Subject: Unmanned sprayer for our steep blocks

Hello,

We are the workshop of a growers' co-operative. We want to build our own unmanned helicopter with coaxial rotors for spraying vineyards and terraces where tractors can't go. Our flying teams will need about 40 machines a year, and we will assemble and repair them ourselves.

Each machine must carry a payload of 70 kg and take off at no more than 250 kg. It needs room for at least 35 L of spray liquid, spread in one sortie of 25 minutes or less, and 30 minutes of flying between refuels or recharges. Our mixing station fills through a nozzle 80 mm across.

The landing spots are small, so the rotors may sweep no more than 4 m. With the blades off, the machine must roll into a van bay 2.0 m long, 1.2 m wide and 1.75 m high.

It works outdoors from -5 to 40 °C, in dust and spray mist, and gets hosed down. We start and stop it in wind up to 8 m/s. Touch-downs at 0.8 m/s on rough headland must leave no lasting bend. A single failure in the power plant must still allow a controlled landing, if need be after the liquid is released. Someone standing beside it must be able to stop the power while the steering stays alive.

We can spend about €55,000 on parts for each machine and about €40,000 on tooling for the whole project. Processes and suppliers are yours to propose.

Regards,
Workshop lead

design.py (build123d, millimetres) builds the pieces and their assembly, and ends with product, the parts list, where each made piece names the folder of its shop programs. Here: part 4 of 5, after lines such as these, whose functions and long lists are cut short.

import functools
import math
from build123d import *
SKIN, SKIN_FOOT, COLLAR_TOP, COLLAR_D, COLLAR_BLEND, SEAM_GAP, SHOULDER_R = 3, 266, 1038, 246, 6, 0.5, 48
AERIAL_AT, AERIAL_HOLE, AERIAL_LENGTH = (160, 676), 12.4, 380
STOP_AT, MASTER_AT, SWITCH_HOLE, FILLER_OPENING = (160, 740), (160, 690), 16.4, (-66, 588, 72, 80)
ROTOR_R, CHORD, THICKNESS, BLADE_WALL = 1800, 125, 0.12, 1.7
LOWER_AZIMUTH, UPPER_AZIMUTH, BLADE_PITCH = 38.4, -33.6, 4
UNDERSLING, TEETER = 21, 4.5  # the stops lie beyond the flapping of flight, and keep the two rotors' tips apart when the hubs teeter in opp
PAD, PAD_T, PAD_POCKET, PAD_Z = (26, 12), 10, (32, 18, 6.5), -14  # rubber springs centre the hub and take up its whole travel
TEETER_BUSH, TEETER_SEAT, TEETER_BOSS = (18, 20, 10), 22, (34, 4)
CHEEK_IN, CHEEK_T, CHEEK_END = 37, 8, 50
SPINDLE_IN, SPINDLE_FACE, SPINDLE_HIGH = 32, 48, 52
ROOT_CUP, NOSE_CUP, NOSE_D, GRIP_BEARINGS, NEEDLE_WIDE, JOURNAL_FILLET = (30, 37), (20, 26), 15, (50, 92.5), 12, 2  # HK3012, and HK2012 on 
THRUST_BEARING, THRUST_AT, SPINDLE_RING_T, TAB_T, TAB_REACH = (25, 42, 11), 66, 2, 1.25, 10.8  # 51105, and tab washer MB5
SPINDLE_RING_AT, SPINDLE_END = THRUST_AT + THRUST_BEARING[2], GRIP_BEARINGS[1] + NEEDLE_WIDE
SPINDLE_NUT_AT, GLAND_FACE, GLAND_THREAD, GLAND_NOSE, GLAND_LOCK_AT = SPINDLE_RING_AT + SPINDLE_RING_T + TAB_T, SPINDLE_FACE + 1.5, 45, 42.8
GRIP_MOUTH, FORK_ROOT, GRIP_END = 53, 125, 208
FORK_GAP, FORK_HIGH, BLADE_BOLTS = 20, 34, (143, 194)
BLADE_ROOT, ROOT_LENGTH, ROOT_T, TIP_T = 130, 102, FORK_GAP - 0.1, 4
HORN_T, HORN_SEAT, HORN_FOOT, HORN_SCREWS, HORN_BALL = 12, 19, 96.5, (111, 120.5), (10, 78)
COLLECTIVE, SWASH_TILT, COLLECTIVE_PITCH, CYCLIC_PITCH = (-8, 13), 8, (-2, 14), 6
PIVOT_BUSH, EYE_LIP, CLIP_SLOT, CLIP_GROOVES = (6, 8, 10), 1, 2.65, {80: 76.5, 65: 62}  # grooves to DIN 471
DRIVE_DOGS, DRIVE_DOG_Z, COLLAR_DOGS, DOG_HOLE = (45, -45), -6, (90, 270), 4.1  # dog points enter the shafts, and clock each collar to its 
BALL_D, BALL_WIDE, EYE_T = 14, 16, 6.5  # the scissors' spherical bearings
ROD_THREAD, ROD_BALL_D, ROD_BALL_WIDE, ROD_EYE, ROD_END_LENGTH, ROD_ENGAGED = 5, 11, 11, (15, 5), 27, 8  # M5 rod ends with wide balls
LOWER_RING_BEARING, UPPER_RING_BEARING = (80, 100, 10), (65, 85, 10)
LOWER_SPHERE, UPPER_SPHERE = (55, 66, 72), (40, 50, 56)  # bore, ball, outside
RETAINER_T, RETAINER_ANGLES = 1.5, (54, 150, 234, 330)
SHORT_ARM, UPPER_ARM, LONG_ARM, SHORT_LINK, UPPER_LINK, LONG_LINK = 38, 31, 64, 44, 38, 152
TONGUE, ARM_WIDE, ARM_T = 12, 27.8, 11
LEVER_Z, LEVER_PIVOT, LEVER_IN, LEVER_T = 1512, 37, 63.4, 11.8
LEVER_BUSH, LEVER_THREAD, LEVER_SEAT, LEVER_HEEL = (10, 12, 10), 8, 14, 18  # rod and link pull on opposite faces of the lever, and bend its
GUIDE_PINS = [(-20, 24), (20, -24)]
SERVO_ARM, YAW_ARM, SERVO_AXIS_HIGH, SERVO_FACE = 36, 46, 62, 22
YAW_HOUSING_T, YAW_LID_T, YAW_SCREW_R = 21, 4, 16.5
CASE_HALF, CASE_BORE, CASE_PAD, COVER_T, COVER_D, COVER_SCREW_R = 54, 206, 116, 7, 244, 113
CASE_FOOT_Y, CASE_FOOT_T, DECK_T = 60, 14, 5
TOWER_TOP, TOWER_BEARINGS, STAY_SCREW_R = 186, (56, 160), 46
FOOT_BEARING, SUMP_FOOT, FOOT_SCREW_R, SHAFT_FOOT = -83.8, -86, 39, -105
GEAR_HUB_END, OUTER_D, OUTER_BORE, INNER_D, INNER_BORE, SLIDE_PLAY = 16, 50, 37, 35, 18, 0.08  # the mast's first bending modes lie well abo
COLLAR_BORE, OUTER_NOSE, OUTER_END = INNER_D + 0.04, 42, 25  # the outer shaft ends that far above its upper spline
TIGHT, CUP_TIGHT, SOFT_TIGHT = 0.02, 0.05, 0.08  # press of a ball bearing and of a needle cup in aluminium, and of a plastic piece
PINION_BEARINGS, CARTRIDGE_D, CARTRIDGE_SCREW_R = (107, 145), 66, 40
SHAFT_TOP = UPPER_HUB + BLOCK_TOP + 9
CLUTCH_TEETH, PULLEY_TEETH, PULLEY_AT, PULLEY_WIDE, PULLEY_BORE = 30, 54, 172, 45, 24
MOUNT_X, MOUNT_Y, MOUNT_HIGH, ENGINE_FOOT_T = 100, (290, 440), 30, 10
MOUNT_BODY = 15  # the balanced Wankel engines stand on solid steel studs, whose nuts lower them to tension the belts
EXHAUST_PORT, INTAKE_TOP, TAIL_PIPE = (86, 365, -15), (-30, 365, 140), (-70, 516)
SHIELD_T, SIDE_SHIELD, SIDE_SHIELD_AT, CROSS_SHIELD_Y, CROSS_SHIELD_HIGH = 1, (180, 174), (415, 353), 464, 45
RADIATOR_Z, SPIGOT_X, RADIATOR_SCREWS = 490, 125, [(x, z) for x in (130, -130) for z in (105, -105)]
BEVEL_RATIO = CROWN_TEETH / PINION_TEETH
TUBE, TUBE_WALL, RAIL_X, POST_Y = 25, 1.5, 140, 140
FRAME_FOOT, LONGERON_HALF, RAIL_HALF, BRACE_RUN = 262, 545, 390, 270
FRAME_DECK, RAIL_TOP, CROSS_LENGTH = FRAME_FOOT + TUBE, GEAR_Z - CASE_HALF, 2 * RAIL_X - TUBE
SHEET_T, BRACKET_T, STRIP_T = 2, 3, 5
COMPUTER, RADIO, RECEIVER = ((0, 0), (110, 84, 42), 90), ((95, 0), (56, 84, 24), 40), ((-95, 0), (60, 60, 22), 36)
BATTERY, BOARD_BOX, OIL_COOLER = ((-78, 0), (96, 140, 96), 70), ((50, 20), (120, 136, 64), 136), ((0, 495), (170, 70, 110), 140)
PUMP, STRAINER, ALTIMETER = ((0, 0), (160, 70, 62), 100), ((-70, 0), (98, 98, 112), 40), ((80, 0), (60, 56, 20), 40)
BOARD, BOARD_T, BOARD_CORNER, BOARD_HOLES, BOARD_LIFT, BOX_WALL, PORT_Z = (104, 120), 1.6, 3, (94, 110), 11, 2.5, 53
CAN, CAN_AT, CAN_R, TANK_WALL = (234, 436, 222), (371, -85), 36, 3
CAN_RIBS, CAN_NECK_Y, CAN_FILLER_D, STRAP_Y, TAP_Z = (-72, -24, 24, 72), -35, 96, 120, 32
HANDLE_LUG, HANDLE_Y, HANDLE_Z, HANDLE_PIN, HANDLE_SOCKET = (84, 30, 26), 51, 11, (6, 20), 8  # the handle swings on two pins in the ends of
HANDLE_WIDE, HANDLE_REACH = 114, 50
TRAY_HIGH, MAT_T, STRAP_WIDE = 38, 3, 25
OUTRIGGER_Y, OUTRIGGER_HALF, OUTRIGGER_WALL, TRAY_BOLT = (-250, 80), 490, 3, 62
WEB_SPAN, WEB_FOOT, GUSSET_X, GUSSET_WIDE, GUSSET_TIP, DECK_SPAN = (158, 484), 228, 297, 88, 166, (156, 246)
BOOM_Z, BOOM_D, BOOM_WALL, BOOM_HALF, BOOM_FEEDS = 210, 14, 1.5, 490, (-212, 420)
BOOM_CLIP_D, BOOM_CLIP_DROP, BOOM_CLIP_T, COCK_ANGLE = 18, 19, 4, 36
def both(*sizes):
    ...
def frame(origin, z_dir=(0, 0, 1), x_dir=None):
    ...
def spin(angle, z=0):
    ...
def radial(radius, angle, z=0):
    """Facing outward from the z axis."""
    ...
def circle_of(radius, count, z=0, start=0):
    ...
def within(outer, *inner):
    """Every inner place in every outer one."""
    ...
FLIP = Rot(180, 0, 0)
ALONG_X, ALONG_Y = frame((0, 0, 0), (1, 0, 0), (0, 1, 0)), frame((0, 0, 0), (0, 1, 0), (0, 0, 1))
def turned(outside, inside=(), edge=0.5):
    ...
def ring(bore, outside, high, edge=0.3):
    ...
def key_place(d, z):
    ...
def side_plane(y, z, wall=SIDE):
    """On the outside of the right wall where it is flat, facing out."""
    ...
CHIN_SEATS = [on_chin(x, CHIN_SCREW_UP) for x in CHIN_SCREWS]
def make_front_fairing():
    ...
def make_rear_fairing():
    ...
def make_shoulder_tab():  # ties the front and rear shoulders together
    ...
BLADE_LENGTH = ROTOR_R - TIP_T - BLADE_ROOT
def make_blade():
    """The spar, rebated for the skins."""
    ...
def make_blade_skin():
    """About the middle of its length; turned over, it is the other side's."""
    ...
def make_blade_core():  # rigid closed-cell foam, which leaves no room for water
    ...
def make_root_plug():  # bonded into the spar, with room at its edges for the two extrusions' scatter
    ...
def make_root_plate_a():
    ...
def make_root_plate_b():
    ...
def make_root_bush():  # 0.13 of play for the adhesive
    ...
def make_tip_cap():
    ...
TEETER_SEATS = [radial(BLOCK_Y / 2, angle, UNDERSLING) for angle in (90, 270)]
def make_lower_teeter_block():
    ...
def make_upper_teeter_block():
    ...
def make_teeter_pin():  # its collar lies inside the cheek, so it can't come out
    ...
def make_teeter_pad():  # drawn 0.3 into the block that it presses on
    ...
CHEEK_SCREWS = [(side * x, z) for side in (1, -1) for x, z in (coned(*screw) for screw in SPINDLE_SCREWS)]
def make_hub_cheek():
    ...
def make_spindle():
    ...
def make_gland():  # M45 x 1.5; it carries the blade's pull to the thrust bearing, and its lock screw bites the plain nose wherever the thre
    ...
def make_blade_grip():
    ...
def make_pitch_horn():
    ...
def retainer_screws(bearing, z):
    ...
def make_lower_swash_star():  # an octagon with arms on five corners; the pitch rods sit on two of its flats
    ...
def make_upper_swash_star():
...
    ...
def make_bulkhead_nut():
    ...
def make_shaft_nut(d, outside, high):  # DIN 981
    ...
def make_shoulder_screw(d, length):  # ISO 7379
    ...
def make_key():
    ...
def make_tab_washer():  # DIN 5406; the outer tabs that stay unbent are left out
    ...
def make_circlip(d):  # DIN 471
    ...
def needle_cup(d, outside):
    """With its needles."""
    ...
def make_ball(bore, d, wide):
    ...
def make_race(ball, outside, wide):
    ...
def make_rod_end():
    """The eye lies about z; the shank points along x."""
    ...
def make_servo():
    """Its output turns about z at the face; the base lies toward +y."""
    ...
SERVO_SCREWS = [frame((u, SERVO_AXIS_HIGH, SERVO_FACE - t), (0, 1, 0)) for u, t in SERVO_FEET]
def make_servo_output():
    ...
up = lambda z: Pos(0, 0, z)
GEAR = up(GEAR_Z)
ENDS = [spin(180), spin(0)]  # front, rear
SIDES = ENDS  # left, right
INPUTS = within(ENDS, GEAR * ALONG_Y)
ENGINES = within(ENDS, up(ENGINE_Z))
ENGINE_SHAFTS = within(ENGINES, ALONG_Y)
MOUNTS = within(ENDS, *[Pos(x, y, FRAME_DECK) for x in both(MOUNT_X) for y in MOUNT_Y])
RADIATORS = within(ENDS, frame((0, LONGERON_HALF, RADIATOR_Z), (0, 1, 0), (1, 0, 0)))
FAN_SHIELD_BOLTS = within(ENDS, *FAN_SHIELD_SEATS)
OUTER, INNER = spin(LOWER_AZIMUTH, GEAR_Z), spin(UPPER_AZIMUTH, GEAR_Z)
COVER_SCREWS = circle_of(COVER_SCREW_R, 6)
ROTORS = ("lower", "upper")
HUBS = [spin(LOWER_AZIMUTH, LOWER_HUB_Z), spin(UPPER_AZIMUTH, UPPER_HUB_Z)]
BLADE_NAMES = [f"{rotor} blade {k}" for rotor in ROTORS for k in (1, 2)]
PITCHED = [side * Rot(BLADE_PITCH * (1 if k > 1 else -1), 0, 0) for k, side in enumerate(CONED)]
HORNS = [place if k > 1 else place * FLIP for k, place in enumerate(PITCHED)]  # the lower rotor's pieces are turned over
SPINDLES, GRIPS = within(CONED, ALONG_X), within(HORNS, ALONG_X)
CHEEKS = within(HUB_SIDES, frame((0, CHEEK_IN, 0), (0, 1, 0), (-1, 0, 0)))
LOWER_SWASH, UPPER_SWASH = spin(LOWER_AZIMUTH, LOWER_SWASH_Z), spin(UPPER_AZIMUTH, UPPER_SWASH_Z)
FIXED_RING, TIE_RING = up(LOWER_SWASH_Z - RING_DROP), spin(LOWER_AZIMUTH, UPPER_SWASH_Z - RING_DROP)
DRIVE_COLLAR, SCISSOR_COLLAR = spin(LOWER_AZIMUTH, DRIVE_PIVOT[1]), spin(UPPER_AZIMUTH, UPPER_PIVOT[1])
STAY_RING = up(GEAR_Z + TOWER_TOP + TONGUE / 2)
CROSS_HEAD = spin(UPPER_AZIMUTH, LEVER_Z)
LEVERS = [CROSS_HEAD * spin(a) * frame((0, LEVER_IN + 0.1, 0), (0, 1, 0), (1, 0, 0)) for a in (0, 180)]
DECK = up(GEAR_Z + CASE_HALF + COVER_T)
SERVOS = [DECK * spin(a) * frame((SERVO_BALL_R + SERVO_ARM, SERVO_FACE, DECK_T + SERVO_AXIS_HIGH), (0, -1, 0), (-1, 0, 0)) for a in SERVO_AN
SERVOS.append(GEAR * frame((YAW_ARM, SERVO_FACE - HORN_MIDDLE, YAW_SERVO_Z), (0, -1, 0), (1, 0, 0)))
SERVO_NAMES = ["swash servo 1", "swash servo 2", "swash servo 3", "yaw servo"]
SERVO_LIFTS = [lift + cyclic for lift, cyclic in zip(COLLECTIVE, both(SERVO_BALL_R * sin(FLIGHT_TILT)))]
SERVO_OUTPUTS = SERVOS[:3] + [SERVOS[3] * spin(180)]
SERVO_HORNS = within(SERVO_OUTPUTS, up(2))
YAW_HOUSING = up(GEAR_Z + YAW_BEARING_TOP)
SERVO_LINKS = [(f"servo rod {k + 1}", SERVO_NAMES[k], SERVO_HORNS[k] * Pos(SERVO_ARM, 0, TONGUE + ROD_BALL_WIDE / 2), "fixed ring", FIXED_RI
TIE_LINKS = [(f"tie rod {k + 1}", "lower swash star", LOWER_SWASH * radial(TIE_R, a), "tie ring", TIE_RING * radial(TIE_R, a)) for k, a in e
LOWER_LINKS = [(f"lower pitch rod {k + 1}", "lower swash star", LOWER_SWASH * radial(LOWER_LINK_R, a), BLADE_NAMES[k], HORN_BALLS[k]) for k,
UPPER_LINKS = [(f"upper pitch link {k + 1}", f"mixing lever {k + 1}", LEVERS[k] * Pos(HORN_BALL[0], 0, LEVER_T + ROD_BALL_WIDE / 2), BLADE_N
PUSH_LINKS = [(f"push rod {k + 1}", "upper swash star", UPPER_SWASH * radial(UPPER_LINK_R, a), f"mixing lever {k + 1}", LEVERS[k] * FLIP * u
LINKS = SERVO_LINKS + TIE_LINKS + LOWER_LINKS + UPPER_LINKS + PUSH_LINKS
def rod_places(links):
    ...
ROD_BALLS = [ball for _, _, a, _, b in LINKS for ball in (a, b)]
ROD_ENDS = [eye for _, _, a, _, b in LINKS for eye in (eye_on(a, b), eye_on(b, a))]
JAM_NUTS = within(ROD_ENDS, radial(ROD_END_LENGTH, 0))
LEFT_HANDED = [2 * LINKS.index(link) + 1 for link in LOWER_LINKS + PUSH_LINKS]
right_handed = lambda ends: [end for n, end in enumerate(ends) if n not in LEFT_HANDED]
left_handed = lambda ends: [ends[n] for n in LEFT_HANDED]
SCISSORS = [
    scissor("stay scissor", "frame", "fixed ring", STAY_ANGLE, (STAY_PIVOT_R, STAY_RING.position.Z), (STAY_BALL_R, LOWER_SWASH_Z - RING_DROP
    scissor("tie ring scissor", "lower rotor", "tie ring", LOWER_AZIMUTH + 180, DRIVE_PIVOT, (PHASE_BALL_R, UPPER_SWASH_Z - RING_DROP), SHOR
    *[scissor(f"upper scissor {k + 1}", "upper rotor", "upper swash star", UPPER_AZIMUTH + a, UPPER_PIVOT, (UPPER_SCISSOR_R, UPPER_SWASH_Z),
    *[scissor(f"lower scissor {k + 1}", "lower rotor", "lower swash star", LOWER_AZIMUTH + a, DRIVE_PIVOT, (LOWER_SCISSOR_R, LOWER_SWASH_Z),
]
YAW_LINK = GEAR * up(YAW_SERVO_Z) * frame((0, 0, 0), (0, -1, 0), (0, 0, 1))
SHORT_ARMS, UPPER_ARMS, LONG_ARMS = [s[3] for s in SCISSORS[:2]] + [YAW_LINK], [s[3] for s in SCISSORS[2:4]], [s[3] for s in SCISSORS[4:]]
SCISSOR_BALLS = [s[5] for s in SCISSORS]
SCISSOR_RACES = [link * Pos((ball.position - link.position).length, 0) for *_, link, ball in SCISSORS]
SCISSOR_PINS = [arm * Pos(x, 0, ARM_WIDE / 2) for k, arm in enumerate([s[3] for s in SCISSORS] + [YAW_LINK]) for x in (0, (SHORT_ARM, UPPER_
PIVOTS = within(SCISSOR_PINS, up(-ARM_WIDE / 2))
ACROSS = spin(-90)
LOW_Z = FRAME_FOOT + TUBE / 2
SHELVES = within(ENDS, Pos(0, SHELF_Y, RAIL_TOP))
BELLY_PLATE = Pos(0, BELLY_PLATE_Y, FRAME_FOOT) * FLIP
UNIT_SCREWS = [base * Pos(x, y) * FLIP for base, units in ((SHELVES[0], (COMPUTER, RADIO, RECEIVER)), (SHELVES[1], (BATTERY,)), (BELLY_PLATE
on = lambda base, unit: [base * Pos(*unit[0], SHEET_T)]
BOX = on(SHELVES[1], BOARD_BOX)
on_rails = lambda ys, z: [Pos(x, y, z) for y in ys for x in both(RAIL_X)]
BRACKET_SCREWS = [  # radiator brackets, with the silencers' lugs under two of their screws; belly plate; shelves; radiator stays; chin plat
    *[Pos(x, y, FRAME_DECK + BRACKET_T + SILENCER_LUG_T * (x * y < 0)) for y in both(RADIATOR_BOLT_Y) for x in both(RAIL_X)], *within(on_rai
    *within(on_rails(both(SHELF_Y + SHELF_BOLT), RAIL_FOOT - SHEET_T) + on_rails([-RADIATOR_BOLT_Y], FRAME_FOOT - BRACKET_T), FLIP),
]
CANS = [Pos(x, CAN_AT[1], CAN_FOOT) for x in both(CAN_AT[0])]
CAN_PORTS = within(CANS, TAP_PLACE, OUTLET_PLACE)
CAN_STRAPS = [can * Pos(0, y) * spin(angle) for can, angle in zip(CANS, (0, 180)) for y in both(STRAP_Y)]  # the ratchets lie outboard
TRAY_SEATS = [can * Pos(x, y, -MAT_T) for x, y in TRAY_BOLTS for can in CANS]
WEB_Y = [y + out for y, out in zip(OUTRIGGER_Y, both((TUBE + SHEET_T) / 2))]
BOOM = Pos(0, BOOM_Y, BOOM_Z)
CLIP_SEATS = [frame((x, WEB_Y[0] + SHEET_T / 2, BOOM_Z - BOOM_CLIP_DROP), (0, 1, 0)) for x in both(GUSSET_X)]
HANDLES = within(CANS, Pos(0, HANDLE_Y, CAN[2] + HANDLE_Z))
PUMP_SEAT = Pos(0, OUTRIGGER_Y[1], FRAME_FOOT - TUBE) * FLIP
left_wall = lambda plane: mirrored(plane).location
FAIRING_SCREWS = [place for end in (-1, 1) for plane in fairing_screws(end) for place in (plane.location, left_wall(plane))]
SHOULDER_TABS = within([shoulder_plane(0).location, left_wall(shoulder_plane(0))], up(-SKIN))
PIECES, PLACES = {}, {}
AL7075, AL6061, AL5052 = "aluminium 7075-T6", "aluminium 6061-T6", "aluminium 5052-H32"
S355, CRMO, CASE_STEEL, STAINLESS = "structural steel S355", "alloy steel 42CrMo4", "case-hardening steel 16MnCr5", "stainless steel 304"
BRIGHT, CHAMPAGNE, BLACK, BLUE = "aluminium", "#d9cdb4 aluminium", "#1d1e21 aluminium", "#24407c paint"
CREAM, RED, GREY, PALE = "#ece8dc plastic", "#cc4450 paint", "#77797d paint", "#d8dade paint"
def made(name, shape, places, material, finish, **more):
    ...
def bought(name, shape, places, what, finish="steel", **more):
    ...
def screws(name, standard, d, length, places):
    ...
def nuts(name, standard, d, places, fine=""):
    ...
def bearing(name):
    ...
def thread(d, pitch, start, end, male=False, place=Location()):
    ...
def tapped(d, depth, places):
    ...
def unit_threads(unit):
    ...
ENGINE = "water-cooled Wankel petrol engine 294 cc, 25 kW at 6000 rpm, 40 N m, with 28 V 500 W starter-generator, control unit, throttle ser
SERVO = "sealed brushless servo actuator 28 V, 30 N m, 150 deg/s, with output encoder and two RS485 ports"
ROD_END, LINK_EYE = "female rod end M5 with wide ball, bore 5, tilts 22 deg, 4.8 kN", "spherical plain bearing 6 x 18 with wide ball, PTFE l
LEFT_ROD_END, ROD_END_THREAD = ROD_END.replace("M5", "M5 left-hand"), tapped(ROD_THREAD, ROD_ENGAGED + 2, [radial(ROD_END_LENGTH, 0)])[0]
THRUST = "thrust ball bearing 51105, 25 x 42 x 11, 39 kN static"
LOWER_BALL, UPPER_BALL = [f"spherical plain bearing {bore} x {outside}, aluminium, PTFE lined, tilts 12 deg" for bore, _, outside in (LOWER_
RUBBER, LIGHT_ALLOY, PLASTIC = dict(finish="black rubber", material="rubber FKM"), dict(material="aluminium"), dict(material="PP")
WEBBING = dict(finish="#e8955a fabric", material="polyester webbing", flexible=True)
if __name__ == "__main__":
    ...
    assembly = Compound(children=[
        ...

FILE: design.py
        *bought("Sleeve O-ring", make_sleeve_o_ring(), within(INPUTS, up(PINION_SEAT_END + 1.8)), "O-ring 22.5 x 1", flexible=True, **RUBBER),  # Sleeve O-ring
        *made("Seal sleeve", make_seal_sleeve(), within(INPUTS, up(PINION_BEARINGS[1] + 15)), CRMO, "blackened steel"),  # Seal sleeve
        *bought("Pinion seal", ring(32, 52, 7), within(INPUTS, up(PULLEY_AT - 10)), "rotary shaft seal 32 x 52 x 7", **RUBBER),  # Pinion seal
        *screws("Cartridge screw, thread lock", "ISO4762", 6, 20, within(INPUTS, *circle_of(CARTRIDGE_SCREW_R, 4, CASE_PAD + 8, 45))),  # Cartridge screw, thread lock
        *made("Pulley", make_pulley(), INPUTS, AL7075, "dark grey anodised aluminium"),  # Pulley
        *bought("Pulley key", make_key(), within(INPUTS, key_place(PULLEY_BORE, PULLEY_MIDDLE)) + within(ENGINE_SHAFTS, key_place(PULLEY_BORE, 236)), "parallel key DIN6885 A 8 x 5 x 32", material="steel C45"),  # Pulley key
        *bought("Pulley washer", ring(17, 40, 6, 0), within(INPUTS, up(PULLEY_END)) + within(ENGINE_SHAFTS, up(PULLEY_AT - 2) * FLIP), "thick washer DIN7349 17 x 40 x 6", "zinc steel", material="steel"),  # Pulley washer
        *nuts("Pulley nut, thread lock", "ISO4035", 16, within(PLACES["Pulley washer"], up(6)), "x1.5"),  # Pulley nut, thread lock
        *bought("Belt", make_belt(), ENGINE_SHAFTS, "timing belt HTD 8M, 8 mm pitch, 40 wide, 960 long, carbon cords", "black rubber", material="rubber", grams=190, flexible=True),  # Belt
        *bought("Clutch", make_clutch(), ENGINE_SHAFTS, "centrifugal clutch with sprag freewheel and flanged HTD 8M pulley of 30 teeth, 80 N m", material="steel", grams=1700),  # Clutch
        *bought("Engine", make_engine(), ENGINES, ENGINE, "#8d9094 aluminium", grams=13700, threads=tapped(6, 14, EXHAUST_SCREWS), **LIGHT_ALLOY),  # Engine
        *bought("Engine shaft", make_engine_shaft(), ENGINE_SHAFTS, ENGINE, material="steel", grams=1300, threads=[thread(16, 1.5, PULLEY_AT - 16, PULLEY_AT - 1, True)]),  # Engine shaft
        *bought("Engine mount", make_engine_mount(), MOUNTS, "collar nut DIN6331 M10", "zinc steel", material="steel", threads=[thread(10, 1.5, 0, MOUNT_BODY)]),  # Engine mount
        *screws("Mount screw, thread lock", "ISO4017", 10, 80, within(MOUNTS, up(-TUBE) * FLIP)),  # Mount screw, thread lock
        *nuts("Levelling nut", "ISO4035", 10, within(MOUNTS, up(MOUNT_HIGH - 5))),  # Levelling nut
        *nuts("Engine nut", "ISO7040", 10, within(MOUNTS, up(MOUNT_HIGH + ENGINE_FOOT_T))),  # Engine nut
        *bought("Silencer", make_silencer(), ENGINES, "silencer with header for the engine", "stainless steel", material="stainless steel", grams=900),  # Silencer
        *screws("Exhaust screw, thread lock", "ISO4762", 6, 16, within(ENGINES, *within(EXHAUST_SCREWS, up(6)))),  # Exhaust screw, thread lock
        *bought("Air filter", make_air_filter(), within(ENGINES, Pos(INTAKE_TOP)), "conical air filter with band clip, neck 44", "#40434a plastic", material="rubber", grams=120),  # Air filter
        *made("Radiator bracket", make_radiator_bracket(), ENDS, AL5052, BRIGHT),  # Radiator bracket
        *made("Radiator stay", make_radiator_stay(), ENDS, AL5052, BRIGHT),  # Radiator stay
        *made("Fan heat shield", make_fan_heat_shield(), ENDS, STAINLESS, "stainless steel"),  # Fan heat shield
        *screws("Shield screw, thread lock", "ISO7380", 5, 12, within(FAN_SHIELD_BOLTS, up(-BRACKET_T - SHIELD_T) * FLIP)),  # Shield screw, thread lock
        *nuts("Shield nut", "ISO7040", 5, FAN_SHIELD_BOLTS),  # Shield nut
        *screws("Bracket screw, thread lock", "ISO4762", 6, 12, BRACKET_SCREWS),  # Bracket screw, thread lock
        *bought("Radiator", make_radiator(), RADIATORS, "coolant radiator 280 x 260 x 45 with pressure cap, shroud and guarded fan 28 V 120 W", "black paint", grams=1900, threads=tapped(6, 15, [Pos(x, y) * FLIP for x, y in RADIATOR_SCREWS]), **LIGHT_ALLOY),  # Radiator
        *screws("Radiator screw, thread lock", "ISO4762", 6, 16, within(RADIATORS, *[Pos(x, y, -BRACKET_T - SHEET_T * (y < 0)) * FLIP for x, y in RADIATOR_SCREWS])),  # Radiator screw, thread lock
        *made("Servo deck", make_servo_deck(), [DECK], AL6061, BLACK),  # Servo deck
        *made("Yaw plate", make_yaw_plate(), [GEAR * up(YAW_PLATE_Z)], AL6061, BLACK),  # Yaw plate
        *made("Yaw pillar", make_yaw_pillar(), within([GEAR * up(YAW_PLATE_Z + DECK_T)], *COVER_SCREWS[:3]), AL6061, BRIGHT),  # Yaw pillar
        *bought("Servo", make_servo(), SERVOS, SERVO, BLACK, grams=700, threads=tapped(5, 12, SERVO_SCREWS), **LIGHT_ALLOY),  # Servo
        *bought("Servo output", make_servo_output(), SERVO_OUTPUTS, SERVO, material="steel", grams=60, threads=tapped(4, 11, circle_of(8.5, 3, 2))),  # Servo output
        *screws("Servo screw, thread lock", "ISO4762", 5, 16, within(SERVOS, *within(SERVO_SCREWS, up(DECK_T)))),  # Servo screw, thread lock
        *made("Servo horn", make_servo_horn(), SERVO_HORNS, AL7075, BRIGHT),  # Servo horn
        *screws("Servo horn screw, thread lock", "ISO4762", 4, 20, within(SERVO_HORNS, *circle_of(8.5, 3, TONGUE))),  # Servo horn screw, thread lock
        *made("Stay ring", make_stay_ring(), [STAY_RING], AL7075, BLACK),  # Stay ring
        *screws("Stay screw, thread lock", "ISO4762", 5, 20, within([STAY_RING], *circle_of(STAY_SCREW_R, 3, TONGUE / 2))),  # Stay screw, thread lock
        *made("Lower slider", make_lower_slider(), [LOWER_SWASH], "acetal (POM)", "#24407c plastic"),  # Lower slider
        *made("Upper slider", make_upper_slider(), [UPPER_SWASH], "acetal (POM)", "#24407c plastic"),  # Upper slider
        *bought("Lower swash ball", make_ball(*LOWER_SPHERE[:2], 24), [LOWER_SWASH], LOWER_BALL, **LIGHT_ALLOY),  # Lower swash ball
        *bought("Lower swash race", make_race(*LOWER_SPHERE[1:], 16), [LOWER_SWASH], LOWER_BALL, BLACK, **LIGHT_ALLOY),  # Lower swash race
        *bought("Upper swash ball", make_ball(*UPPER_SPHERE[:2], 24), [UPPER_SWASH], UPPER_BALL, **LIGHT_ALLOY),  # Upper swash ball
        *bought("Upper swash race", make_race(*UPPER_SPHERE[1:], 16), [UPPER_SWASH], UPPER_BALL, BLACK, **LIGHT_ALLOY),  # Upper swash race
        *made("Lower swash star", make_lower_swash_star(), [LOWER_SWASH], AL7075, BLACK),  # Lower swash star
        *made("Upper swash star", make_upper_swash_star(), [UPPER_SWASH], AL7075, BLACK),  # Upper swash star
        *made("Fixed ring", make_fixed_ring(), [FIXED_RING], AL7075, BLACK),  # Fixed ring
        *made("Tie ring", make_tie_ring(), [TIE_RING], AL7075, BLACK),  # Tie ring
        *bearing("Lower swash bearing inner"),  # Lower swash bearing inner
        *bearing("Lower swash bearing outer"),  # Lower swash bearing outer
        *bearing("Upper swash bearing inner"),  # Upper swash bearing inner
        *bearing("Upper swash bearing outer"),  # Upper swash bearing outer
        *bought("Lower circlip", make_circlip(LOWER_RING_BEARING[0]), [FIXED_RING * up(-5) * FLIP], "external circlip DIN471 80 x 2.5", material="spring steel", flexible=True),  # Lower circlip
        *bought("Upper circlip", make_circlip(UPPER_RING_BEARING[0]), [TIE_RING * up(-5) * FLIP], "external circlip DIN471 65 x 2.5", material="spring steel", flexible=True),  # Upper circlip
        *made("Lower retainer", make_lower_retainer(), [FIXED_RING * up(5)], AL6061, BLACK),  # Lower retainer
        *made("Upper retainer", make_upper_retainer(), [TIE_RING * up(5)], AL6061, BLACK),  # Upper retainer
        *screws("Retainer screw, thread lock", "ISO7380", 4, 10, within([FIXED_RING], *retainer_screws(LOWER_RING_BEARING, 5 + RETAINER_T)) + within([TIE_RING], *retainer_screws(UPPER_RING_BEARING, 5 + RETAINER_T))),  # Retainer screw, thread lock
        *made("Drive collar", make_drive_collar(), [DRIVE_COLLAR], AL7075, BLACK),  # Drive collar
        *made("Scissor collar", make_scissor_collar(), [SCISSOR_COLLAR], AL7075, BLACK),  # Scissor collar
        *bought("Set screw, thread lock", turned([(4, -8, -6.5), (6, -6.5, 0)], edge=0.4), [DRIVE_COLLAR * radial(OUTER_NOSE / 2 + 6.5, a, DRIVE_DOG_Z) for a in DRIVE_DOGS] + [SCISSOR_COLLAR * radial(INNER_D / 2 + 6.5, a) for a in COLLAR_DOGS], "dog point set screw ISO4028 M6 x 8", material="steel", threads=[thread(6, 1, 0, -6.5, True)]),  # Set screw, thread lock
        *made("Short arm", make_short_arm(), SHORT_ARMS, AL7075, BLACK),  # Short arm
        *made("Upper arm", make_upper_arm(), UPPER_ARMS, AL7075, BLACK),  # Upper arm
        *made("Long arm", make_long_arm(), LONG_ARMS, AL7075, BLACK),  # Long arm
        *made("Short link", make_short_link(), [s[4] for s in SCISSORS[:1] + SCISSORS[2:4]], AL7075, BLACK),  # Short link
        *made("Upper link", make_upper_link(), [SCISSORS[1][4]], AL7075, BLACK),  # Upper link
        *made("Long link", make_long_link(), [s[4] for s in SCISSORS[4:]], AL7075, BLACK),  # Long link
        *bought("Scissor pin, thread lock", make_shoulder_screw(PIVOT_BUSH[0], 20), SCISSOR_PINS, "shoulder screw ISO7379 6 x 20, M5", material="steel", threads=[thread(5, 0.8, -20, -29.5, True)]),  # Scissor pin, thread lock
        *bought("Pivot bush", ring(PIVOT_BUSH[0], PIVOT_BUSH[1] + TIGHT, PIVOT_BUSH[2], 0.2), within(PIVOTS, up(-PIVOT_BUSH[2] / 2)), "PTFE-lined wrapped bush 6 x 8 x 10", "bronze", material="bronze"),  # Pivot bush
        *bought("Scissor race", make_race(BALL_D, 18, EYE_T), SCISSOR_RACES, LINK_EYE, material="steel"),  # Scissor race
        *bought("Scissor ball", make_ball(6, BALL_D, BALL_WIDE), SCISSOR_BALLS, LINK_EYE, material="steel"),  # Scissor ball
        *made("Servo rod", make_servo_rod(), rod_places(SERVO_LINKS), AL7075, BRIGHT),  # Servo rod
        *made("Tie rod", make_tie_rod(), rod_places(TIE_LINKS), AL7075, BRIGHT),  # Tie rod
        *made("Lower pitch rod", make_lower_pitch_rod(), rod_places(LOWER_LINKS), AL7075, BRIGHT),  # Lower pitch rod
        *bought("Link stud", turned([(ROD_THREAD, -24, 0)]), within(rod_places(UPPER_LINKS), up(12)), "ROD M5x24"),  # Link stud
        *made("Upper push rod", make_upper_push_rod(), rod_places(PUSH_LINKS), AL7075, BRIGHT),  # Upper push rod
        *bought("Rod end", make_rod_end(), right_handed(ROD_ENDS), ROD_END, "zinc steel", material="steel", grams=10, threads=[ROD_END_THREAD]),  # Rod end
        *bought("Rod end ball", make_ball(ROD_THREAD, ROD_BALL_D, ROD_BALL_WIDE), right_handed(ROD_BALLS), ROD_END, material="steel", grams=4),  # Rod end ball
        *nuts("Jam nut", "ISO4035", ROD_THREAD, right_handed(JAM_NUTS)),  # Jam nut
        *bought("Left rod end", make_rod_end(), left_handed(ROD_ENDS), LEFT_ROD_END, "zinc steel", material="steel", grams=10, threads=[{**ROD_END_THREAD, "left": True}]),  # Left rod end
        *bought("Left rod end ball", make_ball(ROD_THREAD, ROD_BALL_D, ROD_BALL_WIDE), left_handed(ROD_BALLS), LEFT_ROD_END, material="steel", grams=4),  # Left rod end ball
        *bought("Left jam nut", make_nut("ISO4035", ROD_THREAD), left_handed(JAM_NUTS), "thin nut M5 left-hand", "zinc steel", material="steel", threads=[{**thread(ROD_THREAD, 0.8, 0, 2.7), "left": True}]),  # Left jam nut
        *screws("Eye screw, thread lock", "ISO7380", ROD_THREAD, 20, within(ROD_BALLS, up(ROD_BALL_WIDE / 2))),  # Eye screw, thread lock
        *screws("Scissor eye screw, thread lock", "ISO7380", 6, 25, within(SCISSOR_BALLS, up(BALL_WIDE / 2))),  # Scissor eye screw, thread lock
        *made("Lower teeter block", make_lower_teeter_block(), HUBS[:1], AL7075, CHAMPAGNE),  # Lower teeter block
        *made("Upper teeter block", make_upper_teeter_block(), HUBS[1:], AL7075, CHAMPAGNE),  # Upper teeter block
        *bought("Teeter bush", ring(TEETER_BUSH[0], TEETER_BUSH[1] + 2 * TIGHT, TEETER_BUSH[2], 0.2), within(HUBS, *within(TEETER_SEATS, up(-TEETER_BUSH[2]))), "PTFE-lined wrapped bush 18 x 20 x 10", "bronze", material="bronze"),  # Teeter bush
        *made("Teeter pin", make_teeter_pin(), within(CHEEKS, Pos(0, UNDERSLING)), CRMO, "nickel"),  # Teeter pin
        *made("Teeter pad", make_teeter_pad(), within(SPINDLES, Pos(0, PAD_Z, SPINDLE_IN + PAD_POCKET[2]) * FLIP), "rubber CR", "black rubber"),  # Teeter pad
        *made("Hub cheek", make_hub_cheek(), CHEEKS, AL7075, CHAMPAGNE),  # Hub cheek
        *screws("Cheek screw, thread lock", "ISO7380", 8, 20, within(CHEEKS, *[Pos(x, y, CHEEK_T) for x, y in CHEEK_SCREWS])),  # Cheek screw, thread lock
        *made("Spindle", make_spindle(), SPINDLES, CRMO, "nickel"),  # Spindle
        *bought("Grip bearing outer", needle_cup(*ROOT_CUP), within(SPINDLES, up(GRIP_BEARINGS[0])), "drawn-cup needle bearing HK3012, 30 x 37 x 12", material="bearing steel", grams=23),  # Grip bearing outer
        *bought("Grip nose bearing", needle_cup(*NOSE_CUP), within(SPINDLES, up(GRIP_BEARINGS[1])), "drawn-cup needle bearing HK2012, 20 x 26 x 12", material="bearing steel", grams=14),  # Grip nose bearing
        *bought("Grip bearing inner", ring(NOSE_D, NOSE_CUP[0], NEEDLE_WIDE, 0.5), within(SPINDLES, up(GRIP_BEARINGS[1])), "needle bearing inner ring IR 15 x 20 x 12", material="bearing steel"),  # Grip bearing inner
        *bought("Thrust housing washer", turned([(THRUST_BEARING[1], 0, 3.2), (39, 3.2, 7.8)], [(THRUST_BEARING[0] + 1, 0, 7.8)], 0.3), within(SPINDLES, up(THRUST_AT)), THRUST, material="bearing steel", grams=36),  # Thrust housing washer
        *bought("Thrust shaft washer", ring(THRUST_BEARING[0], THRUST_BEARING[1] - 0.2, 3.2), within(SPINDLES, up(THRUST_AT + 7.8)), THRUST, material="bearing steel", grams=20),  # Thrust shaft washer
        *bought("Spindle ring", ring(25.1, 35, SPINDLE_RING_T, 0), within(SPINDLES, up(SPINDLE_RING_AT)), "hardened support ring DIN988 25 x 35 x 2", material="steel"),  # Spindle ring
        *bought("Tab washer", make_tab_washer(), within(SPINDLES, up(SPINDLE_NUT_AT - TAB_T)), "tab washer DIN5406 MB5", material="steel"),  # Tab washer
        *bought("Grip felt", ring(ROOT_CUP[0] + 2 * JOURNAL_FILLET, 48, GLAND_FACE - SPINDLE_FACE, 0), within(SPINDLES, up(SPINDLE_FACE)), "greased felt ring 34 x 48 x 2, drawn as squeezed", "grey fabric", material="felt"),  # Grip felt
        *bought("Spindle nut, thread lock", make_shaft_nut(25, 38, 7), within(SPINDLES, up(SPINDLE_NUT_AT)), "shaft nut DIN981 KM5, M25 x 1.5", material="steel", threads=[thread(25, 1.5, 0, 7)]),  # Spindle nut, thread lock
        *made("Gland", make_gland(), GRIPS, AL7075, CHAMPAGNE, threads=[thread(GLAND_THREAD, 1.5, GRIP_MOUTH + 2.5, THRUST_AT - 4.5, True)]),  # Gland
        *made("Blade grip", make_blade_grip(), GRIPS, AL7075, CHAMPAGNE, threads=[thread(GLAND_THREAD, 1.5, GRIP_MOUTH, THRUST_AT + 1)]),  # Blade grip
        *bought("Gland screw, thread lock", turned([(4, -5, 0)]), within(GRIPS, radial(GLAND_NOSE / 2 + 5, 180, GLAND_LOCK_AT)), "ISO4026 M4x5"),  # Gland screw, thread lock

        *made("Pitch horn", make_pitch_horn(), HORNS, AL7075, "dark grey anodised aluminium"),  # Pitch horn
        *screws("Horn screw, thread lock", "ISO4762", 5, 25, within(GRIPS, *[radial(HORN_SEAT + 14, 0, z) for z in HORN_SCREWS])),  # Horn screw, thread lock
        *made("Blade", make_blade(), GRIPS, AL6061, PALE),  # Blade
        *made("Blade skin", make_blade_skin(), within(GRIPS, *within([up(BLADE_ROOT + BLADE_LENGTH / 2)], Location(), FLIP)), AL5052, PALE),  # Blade skin
        *made("Blade core", make_blade_core(), GRIPS, "foam", "#d8dade plastic"),  # Blade core
        *made("Root plug", make_root_plug(), GRIPS, AL6061, BRIGHT),  # Root plug
        *made("Root plate A", make_root_plate_a(), GRIPS, AL6061, PALE),  # Root plate A
        *made("Root plate B", make_root_plate_b(), GRIPS, AL6061, PALE),  # Root plate B
        *made("Root bush", make_root_bush(), within(PITCHED, *[Pos(x, 0, -ROOT_T / 2) for x in BLADE_BOLTS]), STAINLESS, "stainless steel"),  # Root bush
        *made("Tip cap", make_tip_cap(), within(GRIPS, up(ROTOR_R - TIP_T)), "PA12", "#d8dade plastic"),  # Tip cap
        *bought("Blade bolt", make_screw("ISO4014", 8, 45), within(PITCHED, *[Pos(x, 0, FORK_HIGH / 2) for x in BLADE_BOLTS]), "close-tolerance aircraft bolt M8 x 45, plain shank 32, class 10.9", "zinc steel", material="alloy steel", threads=[thread(8, 1.25, -32, -45, True)]),  # Blade bolt
        *nuts("Blade nut", "ISO7040", 8, within(PITCHED, *[Pos(x, 0, -FORK_HIGH / 2) * FLIP for x in BLADE_BOLTS])),  # Blade nut
        *made("Yaw rod", make_yaw_rod(), [INNER], STAINLESS, "stainless steel"),  # Yaw rod
        *made("Yaw guide", make_yaw_guide(), [INNER * up(SHAFT_FOOT) * FLIP, INNER * up(SHAFT_TOP)], "phosphor bronze", "bronze"),  # Yaw guide
        *made("Cross head", make_cross_head(), [CROSS_HEAD], AL7075, BLACK),  # Cross head
        *bought("Guide pin", turned([(6, 0, 65)]), [CROSS_HEAD * Pos(x, y, -59) for x, y in GUIDE_PINS], "ISO2338 6x65"),  # Guide pin
        *nuts("Yaw nut, thread lock", "ISO4035", 8, [YAW_HOUSING * up(-11) * FLIP, CROSS_HEAD * up(6)]),  # Yaw nut, thread lock
        *made("Mixing lever", make_mixing_lever(), LEVERS, AL7075, BRIGHT),  # Mixing lever
        *bought("Lever bush", ring(LEVER_BUSH[0], LEVER_BUSH[1] + 2 * TIGHT, LEVER_BUSH[2], 0.2), within(LEVERS, Pos(-LEVER_PIVOT, 0, (LEVER_T - LEVER_BUSH[2]) / 2)), "PTFE-lined wrapped bush 10 x 12 x 10", "bronze", material="bronze"),  # Lever bush
        *bought("Lever pin, thread lock", make_shoulder_screw(LEVER_BUSH[0], 12), within(LEVERS, Pos(-LEVER_PIVOT, 0, LEVER_T + 0.1)), "shoulder screw ISO7379 10 x 12, M8", material="steel", threads=[thread(LEVER_THREAD, 1.25, -12, -25, True)]),  # Lever pin, thread lock
        *bearing("Yaw bearing inner"),  # Yaw bearing inner
        *bearing("Yaw bearing outer"),  # Yaw bearing outer
        *made("Yaw housing", make_yaw_housing(), [YAW_HOUSING], AL7075, BLACK),  # Yaw housing
        *made("Yaw lid", make_yaw_lid(), [YAW_HOUSING], STAINLESS, "stainless steel"),  # Yaw lid
        *screws("Yaw lid screw, thread lock", "ISO4762", 4, 25, within([YAW_HOUSING], *within(circle_of(YAW_SCREW_R, 2, -YAW_HOUSING_T), FLIP))),  # Yaw lid screw, thread lock
        *made("Avionics shelf", make_avionics_shelf(), SHELVES[:1], AL5052, BRIGHT),  # Avionics shelf
        *made("Battery shelf", make_battery_shelf(), SHELVES[1:], AL5052, BRIGHT),  # Battery shelf
        *made("Belly plate", make_belly_plate(), [BELLY_PLATE], AL5052, BRIGHT),  # Belly plate
        *bought("Flight computer", boxed_unit(COMPUTER, 7), on(SHELVES[0], COMPUTER), "flight computer 28 V 10 W with damped gyros, compass and barometer", BLACK, grams=420, threads=unit_threads(COMPUTER), **LIGHT_ALLOY),  # Flight computer
        *bought("Telemetry radio", boxed_unit(RADIO, 3), on(SHELVES[0], RADIO), "telemetry radio 28 V 8 W, 10 km, with a cut-off relay channel and a hand-held stop transmitter", BLUE, grams=150, threads=unit_threads(RADIO), **LIGHT_ALLOY),  # Telemetry radio
        *bought("Satellite receiver", boxed_unit(RECEIVER), on(SHELVES[0], RECEIVER), "GNSS receiver with patch antenna, 1 W", "white plastic", grams=90, threads=unit_threads(RECEIVER), material="ASA"),  # Satellite receiver
        *bought("Radar altimeter", boxed_unit(ALTIMETER), on(BELLY_PLATE, ALTIMETER), "radar altimeter 24 GHz, 2 W", "black plastic", grams=90, threads=unit_threads(ALTIMETER), material="ASA"),  # Radar altimeter
        *bought("Battery", boxed_unit(BATTERY, 5), within(on(SHELVES[1], BATTERY), spin(180)), "LiFePO4 starter battery 25.6 V 6 Ah with protection board, thermistor, remote main switch and fused outlets", "#2a2d33 plastic", grams=1700, threads=unit_threads(BATTERY), material="PC-ABS V0"),  # Battery
        *screws("Unit screw, nylon patch", "ISO4762", 5, 10, UNIT_SCREWS),  # Unit screw, nylon patch
        *made("Board box", make_board_box(), BOX, "PA12", "dark grey plastic"),  # Board box
        *made("Power board", make_power_board(), within(BOX, up(BOARD_LIFT)), "FR4", "green"),  # Power board
        *bought("Board screw", turned([(2.9, -9.5, 0), (5.6, 0, 2.2)]), within(BOX, *[Pos(x, y, BOARD_LIFT + BOARD_T) for x, y in BOARD_SCREWS]), "TAPPING 2.9x9.5"),  # Board screw
        *bought("Grommet", make_grommet(), within(BOX, *BOX_PORTS), "rubber grommet 9 in 12", flexible=True, **RUBBER),  # Grommet
        *made("Box lid", make_box_lid(), within(BOX, up(BOARD_BOX[1][2])), "PA12", "dark grey plastic"),  # Box lid
        *screws("Box bolt", "ISO4762", 5, 80, within(BOX, *circle_of(BOARD_BOX[2] / 2, 2, BOARD_BOX[1][2] + BOX_WALL))),  # Box bolt
        *nuts("Box nut", "ISO7040", 5, within(BOX, *within(circle_of(BOARD_BOX[2] / 2, 2, -SHEET_T), FLIP))),  # Box nut
        *made("Upper seam strip", make_upper_seam_strip(), SIDES, AL5052, BRIGHT),  # Upper seam strip
        *made("Lower seam strip", make_lower_seam_strip(), SIDES, AL5052, BRIGHT),  # Lower seam strip
        *made("Skirt bracket", make_skirt_bracket(), [Pos(0, y) * side for y in OUTRIGGER_Y for side in SIDES], AL5052, BRIGHT),  # Skirt bracket
        *made("Front fairing", make_front_fairing(), [Location()], "PP", CREAM),  # Front fairing
        *made("Rear fairing", make_rear_fairing(), [Location()], "PP", CREAM),  # Rear fairing
        *screws("Fairing screw, nylon patch", "ISO7380", 4, 8, FAIRING_SCREWS),  # Fairing screw, nylon patch
        *made("Shoulder tab", make_shoulder_tab(), SHOULDER_TABS, AL6061, BRIGHT),  # Shoulder tab
        *made("Chin plate", make_chin_plate(), [Location()], AL5052, BRIGHT),  # Chin plate
        *bought("Chin nut", turned([(5.4, -0.9, 0), (7.9, 0, 2)], [(4, -0.9, 2)], 0), within(CHIN_SEATS, up(-SKIN - BRACKET_T) * FLIP), "CLINCH M4", "zinc steel"),  # Chin nut
        *screws("Chin screw, nylon patch", "ISO7380", 4, 10, CHIN_SEATS),  # Chin screw, nylon patch
        *bought("Aerial", make_aerial(), [left_wall(side_plane(*AERIAL_AT))], "folding whip aerial with M12 panel stud", "stainless steel", material="stainless steel", grams=60, threads=[thread(12, 1, 0, -12, True)]),  # Aerial
        *bought("Aerial washer", ring(13, 24, 2.5, 0), within(PLACES["Aerial"], up(-SKIN) * FLIP), "ISO7089 M12", "zinc steel"),  # Aerial washer
        *nuts("Aerial nut, thread lock", "ISO4035", 12, within(PLACES["Aerial washer"], up(2.5)), "x1"),  # Aerial nut, thread lock
        *bought("Stop button", make_stop_button(), [side_plane(*STOP_AT).location], "sealed latching ignition kill switch with mushroom head, M16 bush, 28 V 3 A, closes when pressed", "red plastic", material="PA6", grams=30, threads=[thread(16, 1.5, 0, -14, True)]),  # Stop button
        *bought("Master switch", turned([(16, -28, 0), (22, 0, 6)], edge=1.5), [side_plane(*MASTER_AT).location], "sealed key switch, M16 bush, 28 V 1 A", "black plastic", material="PA6", grams=25, threads=[thread(16, 1.5, 0, -14, True)]),  # Master switch
        *nuts("Switch nut", "ISO4035", 16, within(PLACES["Stop button"] + PLACES["Master switch"], up(-SKIN) * FLIP), "x1.5"),  # Switch nut
        *made("Outrigger", make_outrigger(), [Pos(0, y, LOW_Z - TUBE) * ACROSS for y in OUTRIGGER_Y], AL6061, BRIGHT),  # Outrigger
        *made("Carrier web", make_carrier_web(), [Pos(0, y) * side * Rot(90, 0, 0) for y in WEB_Y for side in SIDES], AL5052, BRIGHT),  # Carrier web
        *made("Carrier deck", make_carrier_deck(), [Pos(x, sum(OUTRIGGER_Y) / 2, FRAME_FOOT) for x in both(sum(DECK_SPAN) / 2)], AL5052, BRIGHT),  # Carrier deck
        *screws("Outrigger screw, thread lock", "ISO4762", 6, 12, within(on_rails(OUTRIGGER_Y, FRAME_FOOT - OUTRIGGER_WALL), FLIP)),  # Outrigger screw, thread lock
        *screws("Skirt screw, thread lock", "ISO4762", 6, 12, on_rails(OUTRIGGER_Y, FRAME_DECK + STRIP_T)),  # Skirt screw, thread lock
        *made("Can tray", make_can_tray(), within(CANS, up(-MAT_T - SHEET_T)), AL5052, BRIGHT),  # Can tray
        *screws("Tray bolt", "ISO7380", 5, 40, TRAY_SEATS),  # Tray bolt
        *nuts("Tray nut", "ISO7040", 5, [seat * up(-SHEET_T - TUBE - 5 * (k < 4)) * FLIP for k, seat in enumerate(TRAY_SEATS)]),  # Tray nut
        *made("Can mat", make_can_mat(), within(CANS, up(-MAT_T)), "rubber EPDM", "black rubber"),  # Can mat
        *made("Spray can", make_spray_can(), CANS, "HDPE", "#d9d6de plastic"),  # Spray can
        *bought("Can cap", filler_cap(CAN_FILLER_D, 112), within(CANS, CAN_MOUTH), "vented can cap with rubber-faced snap plug, 96", "#f0443c plastic", **PLASTIC),  # Can cap
        *made("Can handle", make_can_handle(), HANDLES, "PA12", "#e0504c plastic"),  # Can handle
        *bought("Handle pin", turned([(HANDLE_PIN[0], 0, HANDLE_PIN[1])]), within(HANDLES, *[radial(HANDLE_WIDE / 2 - HANDLE_PIN[1] - 1.5, angle) for angle in (0, 180)]), "ISO2338 6x20", "stainless steel"),  # Handle pin
        *bought("Can tap", make_can_tap(), within(CANS, TAP_PLACE), "bulkhead can tap M16 x 1.5 with 10 mm hose tail", "white plastic", threads=[thread(16, 1.5, -3, -18, True)], **PLASTIC),  # Can tap
        *bought("Tap lever", make_tap_lever(), within(CANS, TAP_PLACE), "bulkhead can tap M16 x 1.5 with 10 mm hose tail", "#f0443c plastic", **PLASTIC),  # Tap lever
        *bought("Drain elbow", make_drain_elbow(), [CANS[1] * TAP_PLACE], "push-on hose elbow 14 with union nut", "black plastic", **PLASTIC),  # Drain elbow
        *bought("Suction elbow", make_suction_elbow(), [can * OUTLET_PLACE * spin(a) for can, a in zip(CANS, (0, 180))], "bulkhead tank elbow M16 x 1.5 with 10 mm hose tail", "black plastic", threads=[thread(16, 1.5, -3, -18, True)], **PLASTIC),  # Suction elbow
        *bought("Bulkhead gasket", ring(16, 29, 2.5, 0), within(CAN_PORTS, up(-2)), "flat gasket 16 x 29 x 2.5", **RUBBER),  # Bulkhead gasket
        *bought("Bulkhead nut", make_bulkhead_nut(), within(CAN_PORTS, up(-2 - TANK_WALL) * FLIP), "polypropylene back nut M16 x 1.5", "white plastic", threads=[thread(16, 1.5, 0, 12)], **PLASTIC),  # Bulkhead nut
        *bought("Can strap", strap(CAN[0], CAN[2], CAN_R, SHEET_T + MAT_T, SHEET_T + 1, THROUGH_RATCHET), CAN_STRAPS, "lashing strap 25, 1100 long", **WEBBING),  # Can strap
        *bought("Ratchet", make_ratchet(), within(CAN_STRAPS, Pos(RATCHET_X, 0, CAN[2])), "ratchet buckle for 25 webbing", "#b9ae8c steel", material="zinc steel", grams=110),  # Ratchet
        *bought("Boom clip", make_boom_clip(), [BOOM * Pos(x, 0) for x in both(GUSSET_X)], "nylon P-clip for 14 mm tube, 22 wide", "black plastic", material="PA6"),  # Boom clip
        *screws("Clip screw", "ISO7380", 5, 16, within(CLIP_SEATS, up(-SHEET_T - BOOM_CLIP_T) * FLIP)),  # Clip screw
        *nuts("Clip nut", "ISO7040", 5, CLIP_SEATS),  # Clip nut
        *made("Spray boom", make_spray_boom(), [BOOM * frame((0, 0, 0), (1, 0, 0), (0, 1, 0))], STAINLESS, "stainless steel"),  # Spray boom
        *bought("Boom tee", make_boom_tee(), [BOOM * Pos(x, 0) * spin(180 * (x > 0)) for x in BOOM_FEEDS], "clamp-on boom inlet 14 with hose tail", "black plastic", **PLASTIC),  # Boom tee
        *bought("Nozzle", make_nozzle(), [BOOM * side * Pos(BOOM_HALF + 8, 0) for side in SIDES], "push-fit boom-end nozzle body with anti-drip valve and wide fan tip, 1 L/min", "black plastic", **PLASTIC),  # Nozzle
        *bought("Flush cap", make_flush_cap(), [BOOM * spin(180) * Pos(BOOM_HALF + 22, 0)], "push-fit boom-end nozzle body with anti-drip valve and wide fan tip, 1 L/min", "#d8545c plastic", **PLASTIC),  # Flush cap
        *bought("Strainer", make_strainer(), on(BELLY_PLATE, STRAINER), "line strainer 80 mesh with a tee outlet", "#b9b2b4 plastic", grams=180, threads=unit_threads(STRAINER), **PLASTIC),  # Strainer
        *bought("Strainer outlet", make_strainer_outlet(), on(BELLY_PLATE, STRAINER), "line strainer 80 mesh with a tee outlet", "black plastic", **PLASTIC),  # Strainer outlet
        *screws("Pump screw, thread lock", "ISO4762", 5, 35, within([PUMP_SEAT * FLIP], *circle_of(PUMP[2] / 2, 2, TUBE))),  # Pump screw, thread lock
        *bought("Spray pump", make_spray_pump(), [PUMP_SEAT], "diaphragm pump 28 V 35 W, 4 L/min, with two inlets and flow sensor", "black plastic", grams=650, threads=unit_threads(PUMP), **PLASTIC),  # Spray pump
    ])

    # ======== Names of copies
    def piece(name):
        return next(full for full in PIECES if full.split(",")[0] == name)

    def no(name, *numbers):
        """Those copies of a piece, or all."""
        return [f"{piece(name)}-{n}" for n in numbers or range(1, len(PLACES[piece(name)]) + 1)]

    def every(*names):
        return [copy for name in names for copy in no(name)]

    def share(k, count, *names):
        """Of each piece's copies, the k-th of count equal shares."""
        return [copy for name in names for n, copy in enumerate(no(name)) if n * count // len(no(name)) == k]

    def pairs(how, first, second):
        """Joins each of the first copies to its share of the second."""
        return [[a, second[k * len(second) // len(first)], how] for k, a in enumerate(first)]

    def at_end(n, *names):
        """Those pieces at the n-th end of the control rods."""
        return [f"Left {name.lower()}-{LEFT_HANDED.index(n) + 1}" if n in LEFT_HANDED else f"{name}-{len(right_handed(range(n + 1)))}" for name in names]

    RODS = every("Servo rod", "Tie rod", "Lower pitch rod", "Link stud", "Upper push rod")
    ARMS, SCISSOR_LINKS = no("Short arm", 1, 2) + every("Upper arm", "Long arm"), no("Short link", 1) + no("Upper link") + no("Short link", 2, 3) + no("Long link")
    SCISSOR_ROOTS = no("Stay ring") + no("Drive collar") + no("Scissor collar", 1, 1) + no("Drive collar", 1, 1)
    BUSHED = [copy for pair in zip(SCISSOR_ROOTS, SCISSOR_LINKS) for copy in pair] + no("Servo horn", 4) + no("Yaw housing")
    END_NAMES = ("front", "rear")

    # ======== Bodies and joints
    bodies = {
        "frame": no("Longeron"),
        "lower rotor": every("Outer shaft", "Mast spacer", "Mast shim", "Upper gear hub", "Outer shaft nut", "Mast bearing inner", "Steady bearing outer", "Snap ring", "Lower teeter block", "Drive collar") + share(0, 2, "Crown gear", "Crown screw", "Teeter bush", "Set screw"),
        "upper rotor": every("Inner shaft", "Lower gear hub", "Inner shaft nut", "Foot bearing inner", "Steady bearing inner", "Upper teeter block", "Scissor collar", "Yaw guide") + share(1, 2, "Crown gear", "Crown screw", "Teeter bush", "Set screw"),
        "fixed ring": every("Fixed ring", "Lower swash bearing outer", "Lower retainer") + share(0, 2, "Retainer screw"),
        "tie ring": every("Tie ring", "Upper swash bearing outer", "Upper retainer") + share(1, 2, "Retainer screw"),
        "yaw rod": every("Yaw rod", "Cross head", "Guide pin", "Yaw nut", "Lever pin", "Yaw bearing inner"),
        "yaw housing": every("Yaw housing", "Yaw lid", "Yaw lid screw", "Yaw bearing outer"),
        "yaw link": no("Short arm", 3) + share(6, 7, "Scissor pin"),
    }
    joints, loops = [], []

    def joint(name, kind, base, body, place, span=None, **more):
        joints.append({"name": name, "type": kind, "on": base, "moves": body, "at": place.position, "axis": place.z_axis.direction, **({"range": span} if span else {}), **more})

    def loop(a, b, place, **more):
        loops.append({"between": [a, b], "at": place.position, "axis": place.z_axis.direction, **more})

    joint("lower rotor", "hinge", "frame", "lower rotor", GEAR * up(TOWER_BEARINGS[1]) * FLIP)  # clockwise from above
    joint("upper rotor", "hinge", "frame", "upper rotor", GEAR * up(FOOT_BEARING))
    for k, end in enumerate(END_NAMES):
        bodies[f"{end} pinion"] = share(k, 2, "Bevel pinion", "Pinion bearing inner", "Pinion spacer", "Pinion shim", "Sleeve O-ring", "Seal sleeve", "Pulley") + share(k, 4, "Pulley key", "Pulley washer", "Pulley nut")
        bodies[f"{end} engine"] = share(k, 2, "Engine shaft", "Clutch") + share(2 + k, 4, "Pulley key", "Pulley washer", "Pulley nut")
        joint(f"{end} pinion", "hinge", "frame", f"{end} pinion", INPUTS[k] * up(CASE_PAD))
        joint(f"{end} engine", "hinge", "frame", f"{end} engine", ENGINE_SHAFTS[k] * up(MOUNT_Y[0]))
    for k, (rotor, swash) in enumerate(zip(ROTORS, (LOWER_SWASH, UPPER_SWASH))):
        own = lambda *names: every(*[f"{rotor.title()} {name}" for name in names])
        bodies[f"{rotor} hub"] = share(k, 2, "Hub cheek", "Teeter pin", "Teeter pad", "Cheek screw", "Spindle", "Grip bearing inner", "Thrust shaft washer", "Spindle ring", "Tab washer", "Grip felt", "Spindle nut")
        bodies[f"{rotor} slider"], bodies[f"{rotor} swash star"] = own("slider", "swash ball"), own("swash star", "swash race", "swash bearing inner", "circlip")
        joint(f"{rotor} teeter", "hinge", f"{rotor} rotor", f"{rotor} hub", HUBS[k] * up(UNDERSLING) * ALONG_Y, [-TEETER, TEETER], holds_by="load")
        joint(f"{rotor} collective", "turn-slide", f"{rotor} rotor", f"{rotor} slider", swash, list(COLLECTIVE))
        joint(f"{rotor} cyclic", "ball", f"{rotor} slider", f"{rotor} swash star", swash, both(SWASH_TILT))
    joint("fixed ring", "hinge", "lower swash star", "fixed ring", FIXED_RING)
    joint("tie ring", "hinge", "upper swash star", "tie ring", TIE_RING)
    for k, name in enumerate(BLADE_NAMES):
        bodies[name] = share(k, 4, "Blade", "Blade skin", "Blade core", "Blade grip", "Gland", "Gland screw", "Grip bearing outer", "Grip nose bearing", "Thrust housing washer", "Pitch horn", "Horn screw", "Root plug", "Root plate A", "Root plate B", "Root bush", "Tip cap", "Blade bolt", "Blade nut")
        joint(f"{name} pitch", "hinge", f"{ROTORS[k // 2]} hub", name, SPINDLES[k] * up(THRUST_AT) * (FLIP if k < 2 else Location()), [pitch + cyclic - BLADE_PITCH for pitch, cyclic in zip(COLLECTIVE_PITCH, both(CYCLIC_PITCH))])
    for k, name in enumerate(SERVO_NAMES):
        bodies[name] = share(k, 4, "Servo output", "Servo horn", "Servo horn screw")
        joint(name, "hinge", "frame", name, SERVOS[k] * FLIP, [round(math.degrees(math.asin(lift / SERVO_ARM))) for lift in SERVO_LIFTS] if k < 3 else [-16, 22])  # positive lifts
    for k, handle in enumerate(HANDLES):
        bodies[f"can handle {k + 1}"] = share(k, 2, "Can handle", "Handle pin")
        joint(f"can handle {k + 1}", "hinge", "frame", f"can handle {k + 1}", handle * ALONG_X, slack=True)  # a bail in its sockets
    joint("yaw rod", "slide", "upper rotor", "yaw rod", CROSS_HEAD, [-13, 18])
    joint("yaw bearing", "hinge", "yaw rod", "yaw housing", YAW_HOUSING)
    joint("yaw link", "hinge", "yaw servo", "yaw link", YAW_LINK)
    for ear in both(TONGUE / 2):
        loop("yaw link", "yaw housing", YAW_LINK * Pos(SHORT_ARM, 0, ear))
    for k, lever in enumerate(LEVERS):
        bodies[f"mixing lever {k + 1}"] = share(k, 2, "Mixing lever", "Lever bush")
        joint(f"mixing lever {k + 1}", "hinge", "yaw rod", f"mixing lever {k + 1}", lever * Pos(-LEVER_PIVOT, 0, LEVER_T / 2))
    for k, (name, base, ring_body, arm, link, ball) in enumerate(SCISSORS):
        bodies[f"{name} arm"], bodies[f"{name} link"] = [ARMS[k], *share(k, 7, "Scissor pin")], [SCISSOR_LINKS[k], *no("Scissor race", k + 1)]
        bodies[ring_body] += share(k, 6, "Scissor ball", "Scissor eye screw")
        joint(f"{name} root", "hinge", base, f"{name} arm", arm)
        joint(f"{name} elbow", "hinge", f"{name} arm", f"{name} link", link * ALONG_Y)
        loop(f"{name} link", ring_body, ball, type="ball")
    for k, (name, first, a, second, b) in enumerate(LINKS):
        bodies[name] = [RODS[k], *at_end(2 * k, "Rod end", "Jam nut"), *at_end(2 * k + 1, "Rod end", "Jam nut")]
        bodies[first] += at_end(2 * k, "Rod end ball") + no("Eye screw", 2 * k + 1)
        bodies[second] += at_end(2 * k + 1, "Rod end ball") + no("Eye screw", 2 * k + 2)
        joint(name, "ball", first, name, a)
        loop(name, second, b, type="ball")
    for bush, host in zip(no("Pivot bush"), BUSHED):
        next((copies for copies in bodies.values() if host in copies), bodies["frame"]).append(bush)

    couples = [
        {"follows": "front pinion", "drive": "lower rotor", "ratio": BEVEL_RATIO, "between": ["Bevel pinion-1", "Crown gear-1"]},
        {"follows": "rear pinion", "drive": "lower rotor", "ratio": BEVEL_RATIO, "between": ["Bevel pinion-2", "Crown gear-1"]},
        {"follows": "upper rotor", "drive": "rear pinion", "ratio": 1 / BEVEL_RATIO, "between": ["Crown gear-2", "Bevel pinion-2"]},
        *[{"follows": f"{end} engine", "drive": f"{end} pinion", "between": [f"Clutch-{k}", f"Pulley-{k}"], "belt": f"Belt-{k}"} for k, end in enumerate(END_NAMES, 1)],
    ]

    joins = [
        *pairs("weld", no("Post"), no("Longeron")), *pairs("weld", no("Post"), no("Top rail")), *pairs("weld", no("Brace"), no("Post")), *pairs("weld", no("Brace"), no("Longeron")),  # TIG
        *[[tube, rail, "weld"] for rail in no("Longeron") for tube in no("Cross tube", 1, 2) + no("Engine bearer")], *pairs("weld", no("Cross tube", 1, 2), no("Tank pan")),
        *[[tube, rail, "weld"] for rail in no("Top rail") for tube in no("Cross tube", 3, 4)],
        *pairs("weld", no("Crush sleeve"), no("Top rail") * 2 + no("Engine bearer", 1, 2, 1, 2, 3, 4, 3, 4)),
        *pairs("weld", no("Tapped sleeve"), no("Longeron") * 5 + no("Top rail", 2, 2, 1, 1, 1, 1, 2, 2) + no("Post", 1, 1, 3, 3, 4, 4, 2, 2)),
        *pairs("weld", no("Side heat shield"), no("Longeron")), *pairs("weld", no("Side heat shield"), no("Brace", 1, 4)), *[[shield, rail, "weld"] for shield in no("Cross heat shield") for rail in no("Longeron")],  # 309L filler
        *[[bow, skid, "weld"] for bow in no("Bow") for skid in no("Skid")], *pairs("weld", no("Wheel socket"), no("Skid")), *pairs("weld", no("Wheel stay"), no("Skid")),
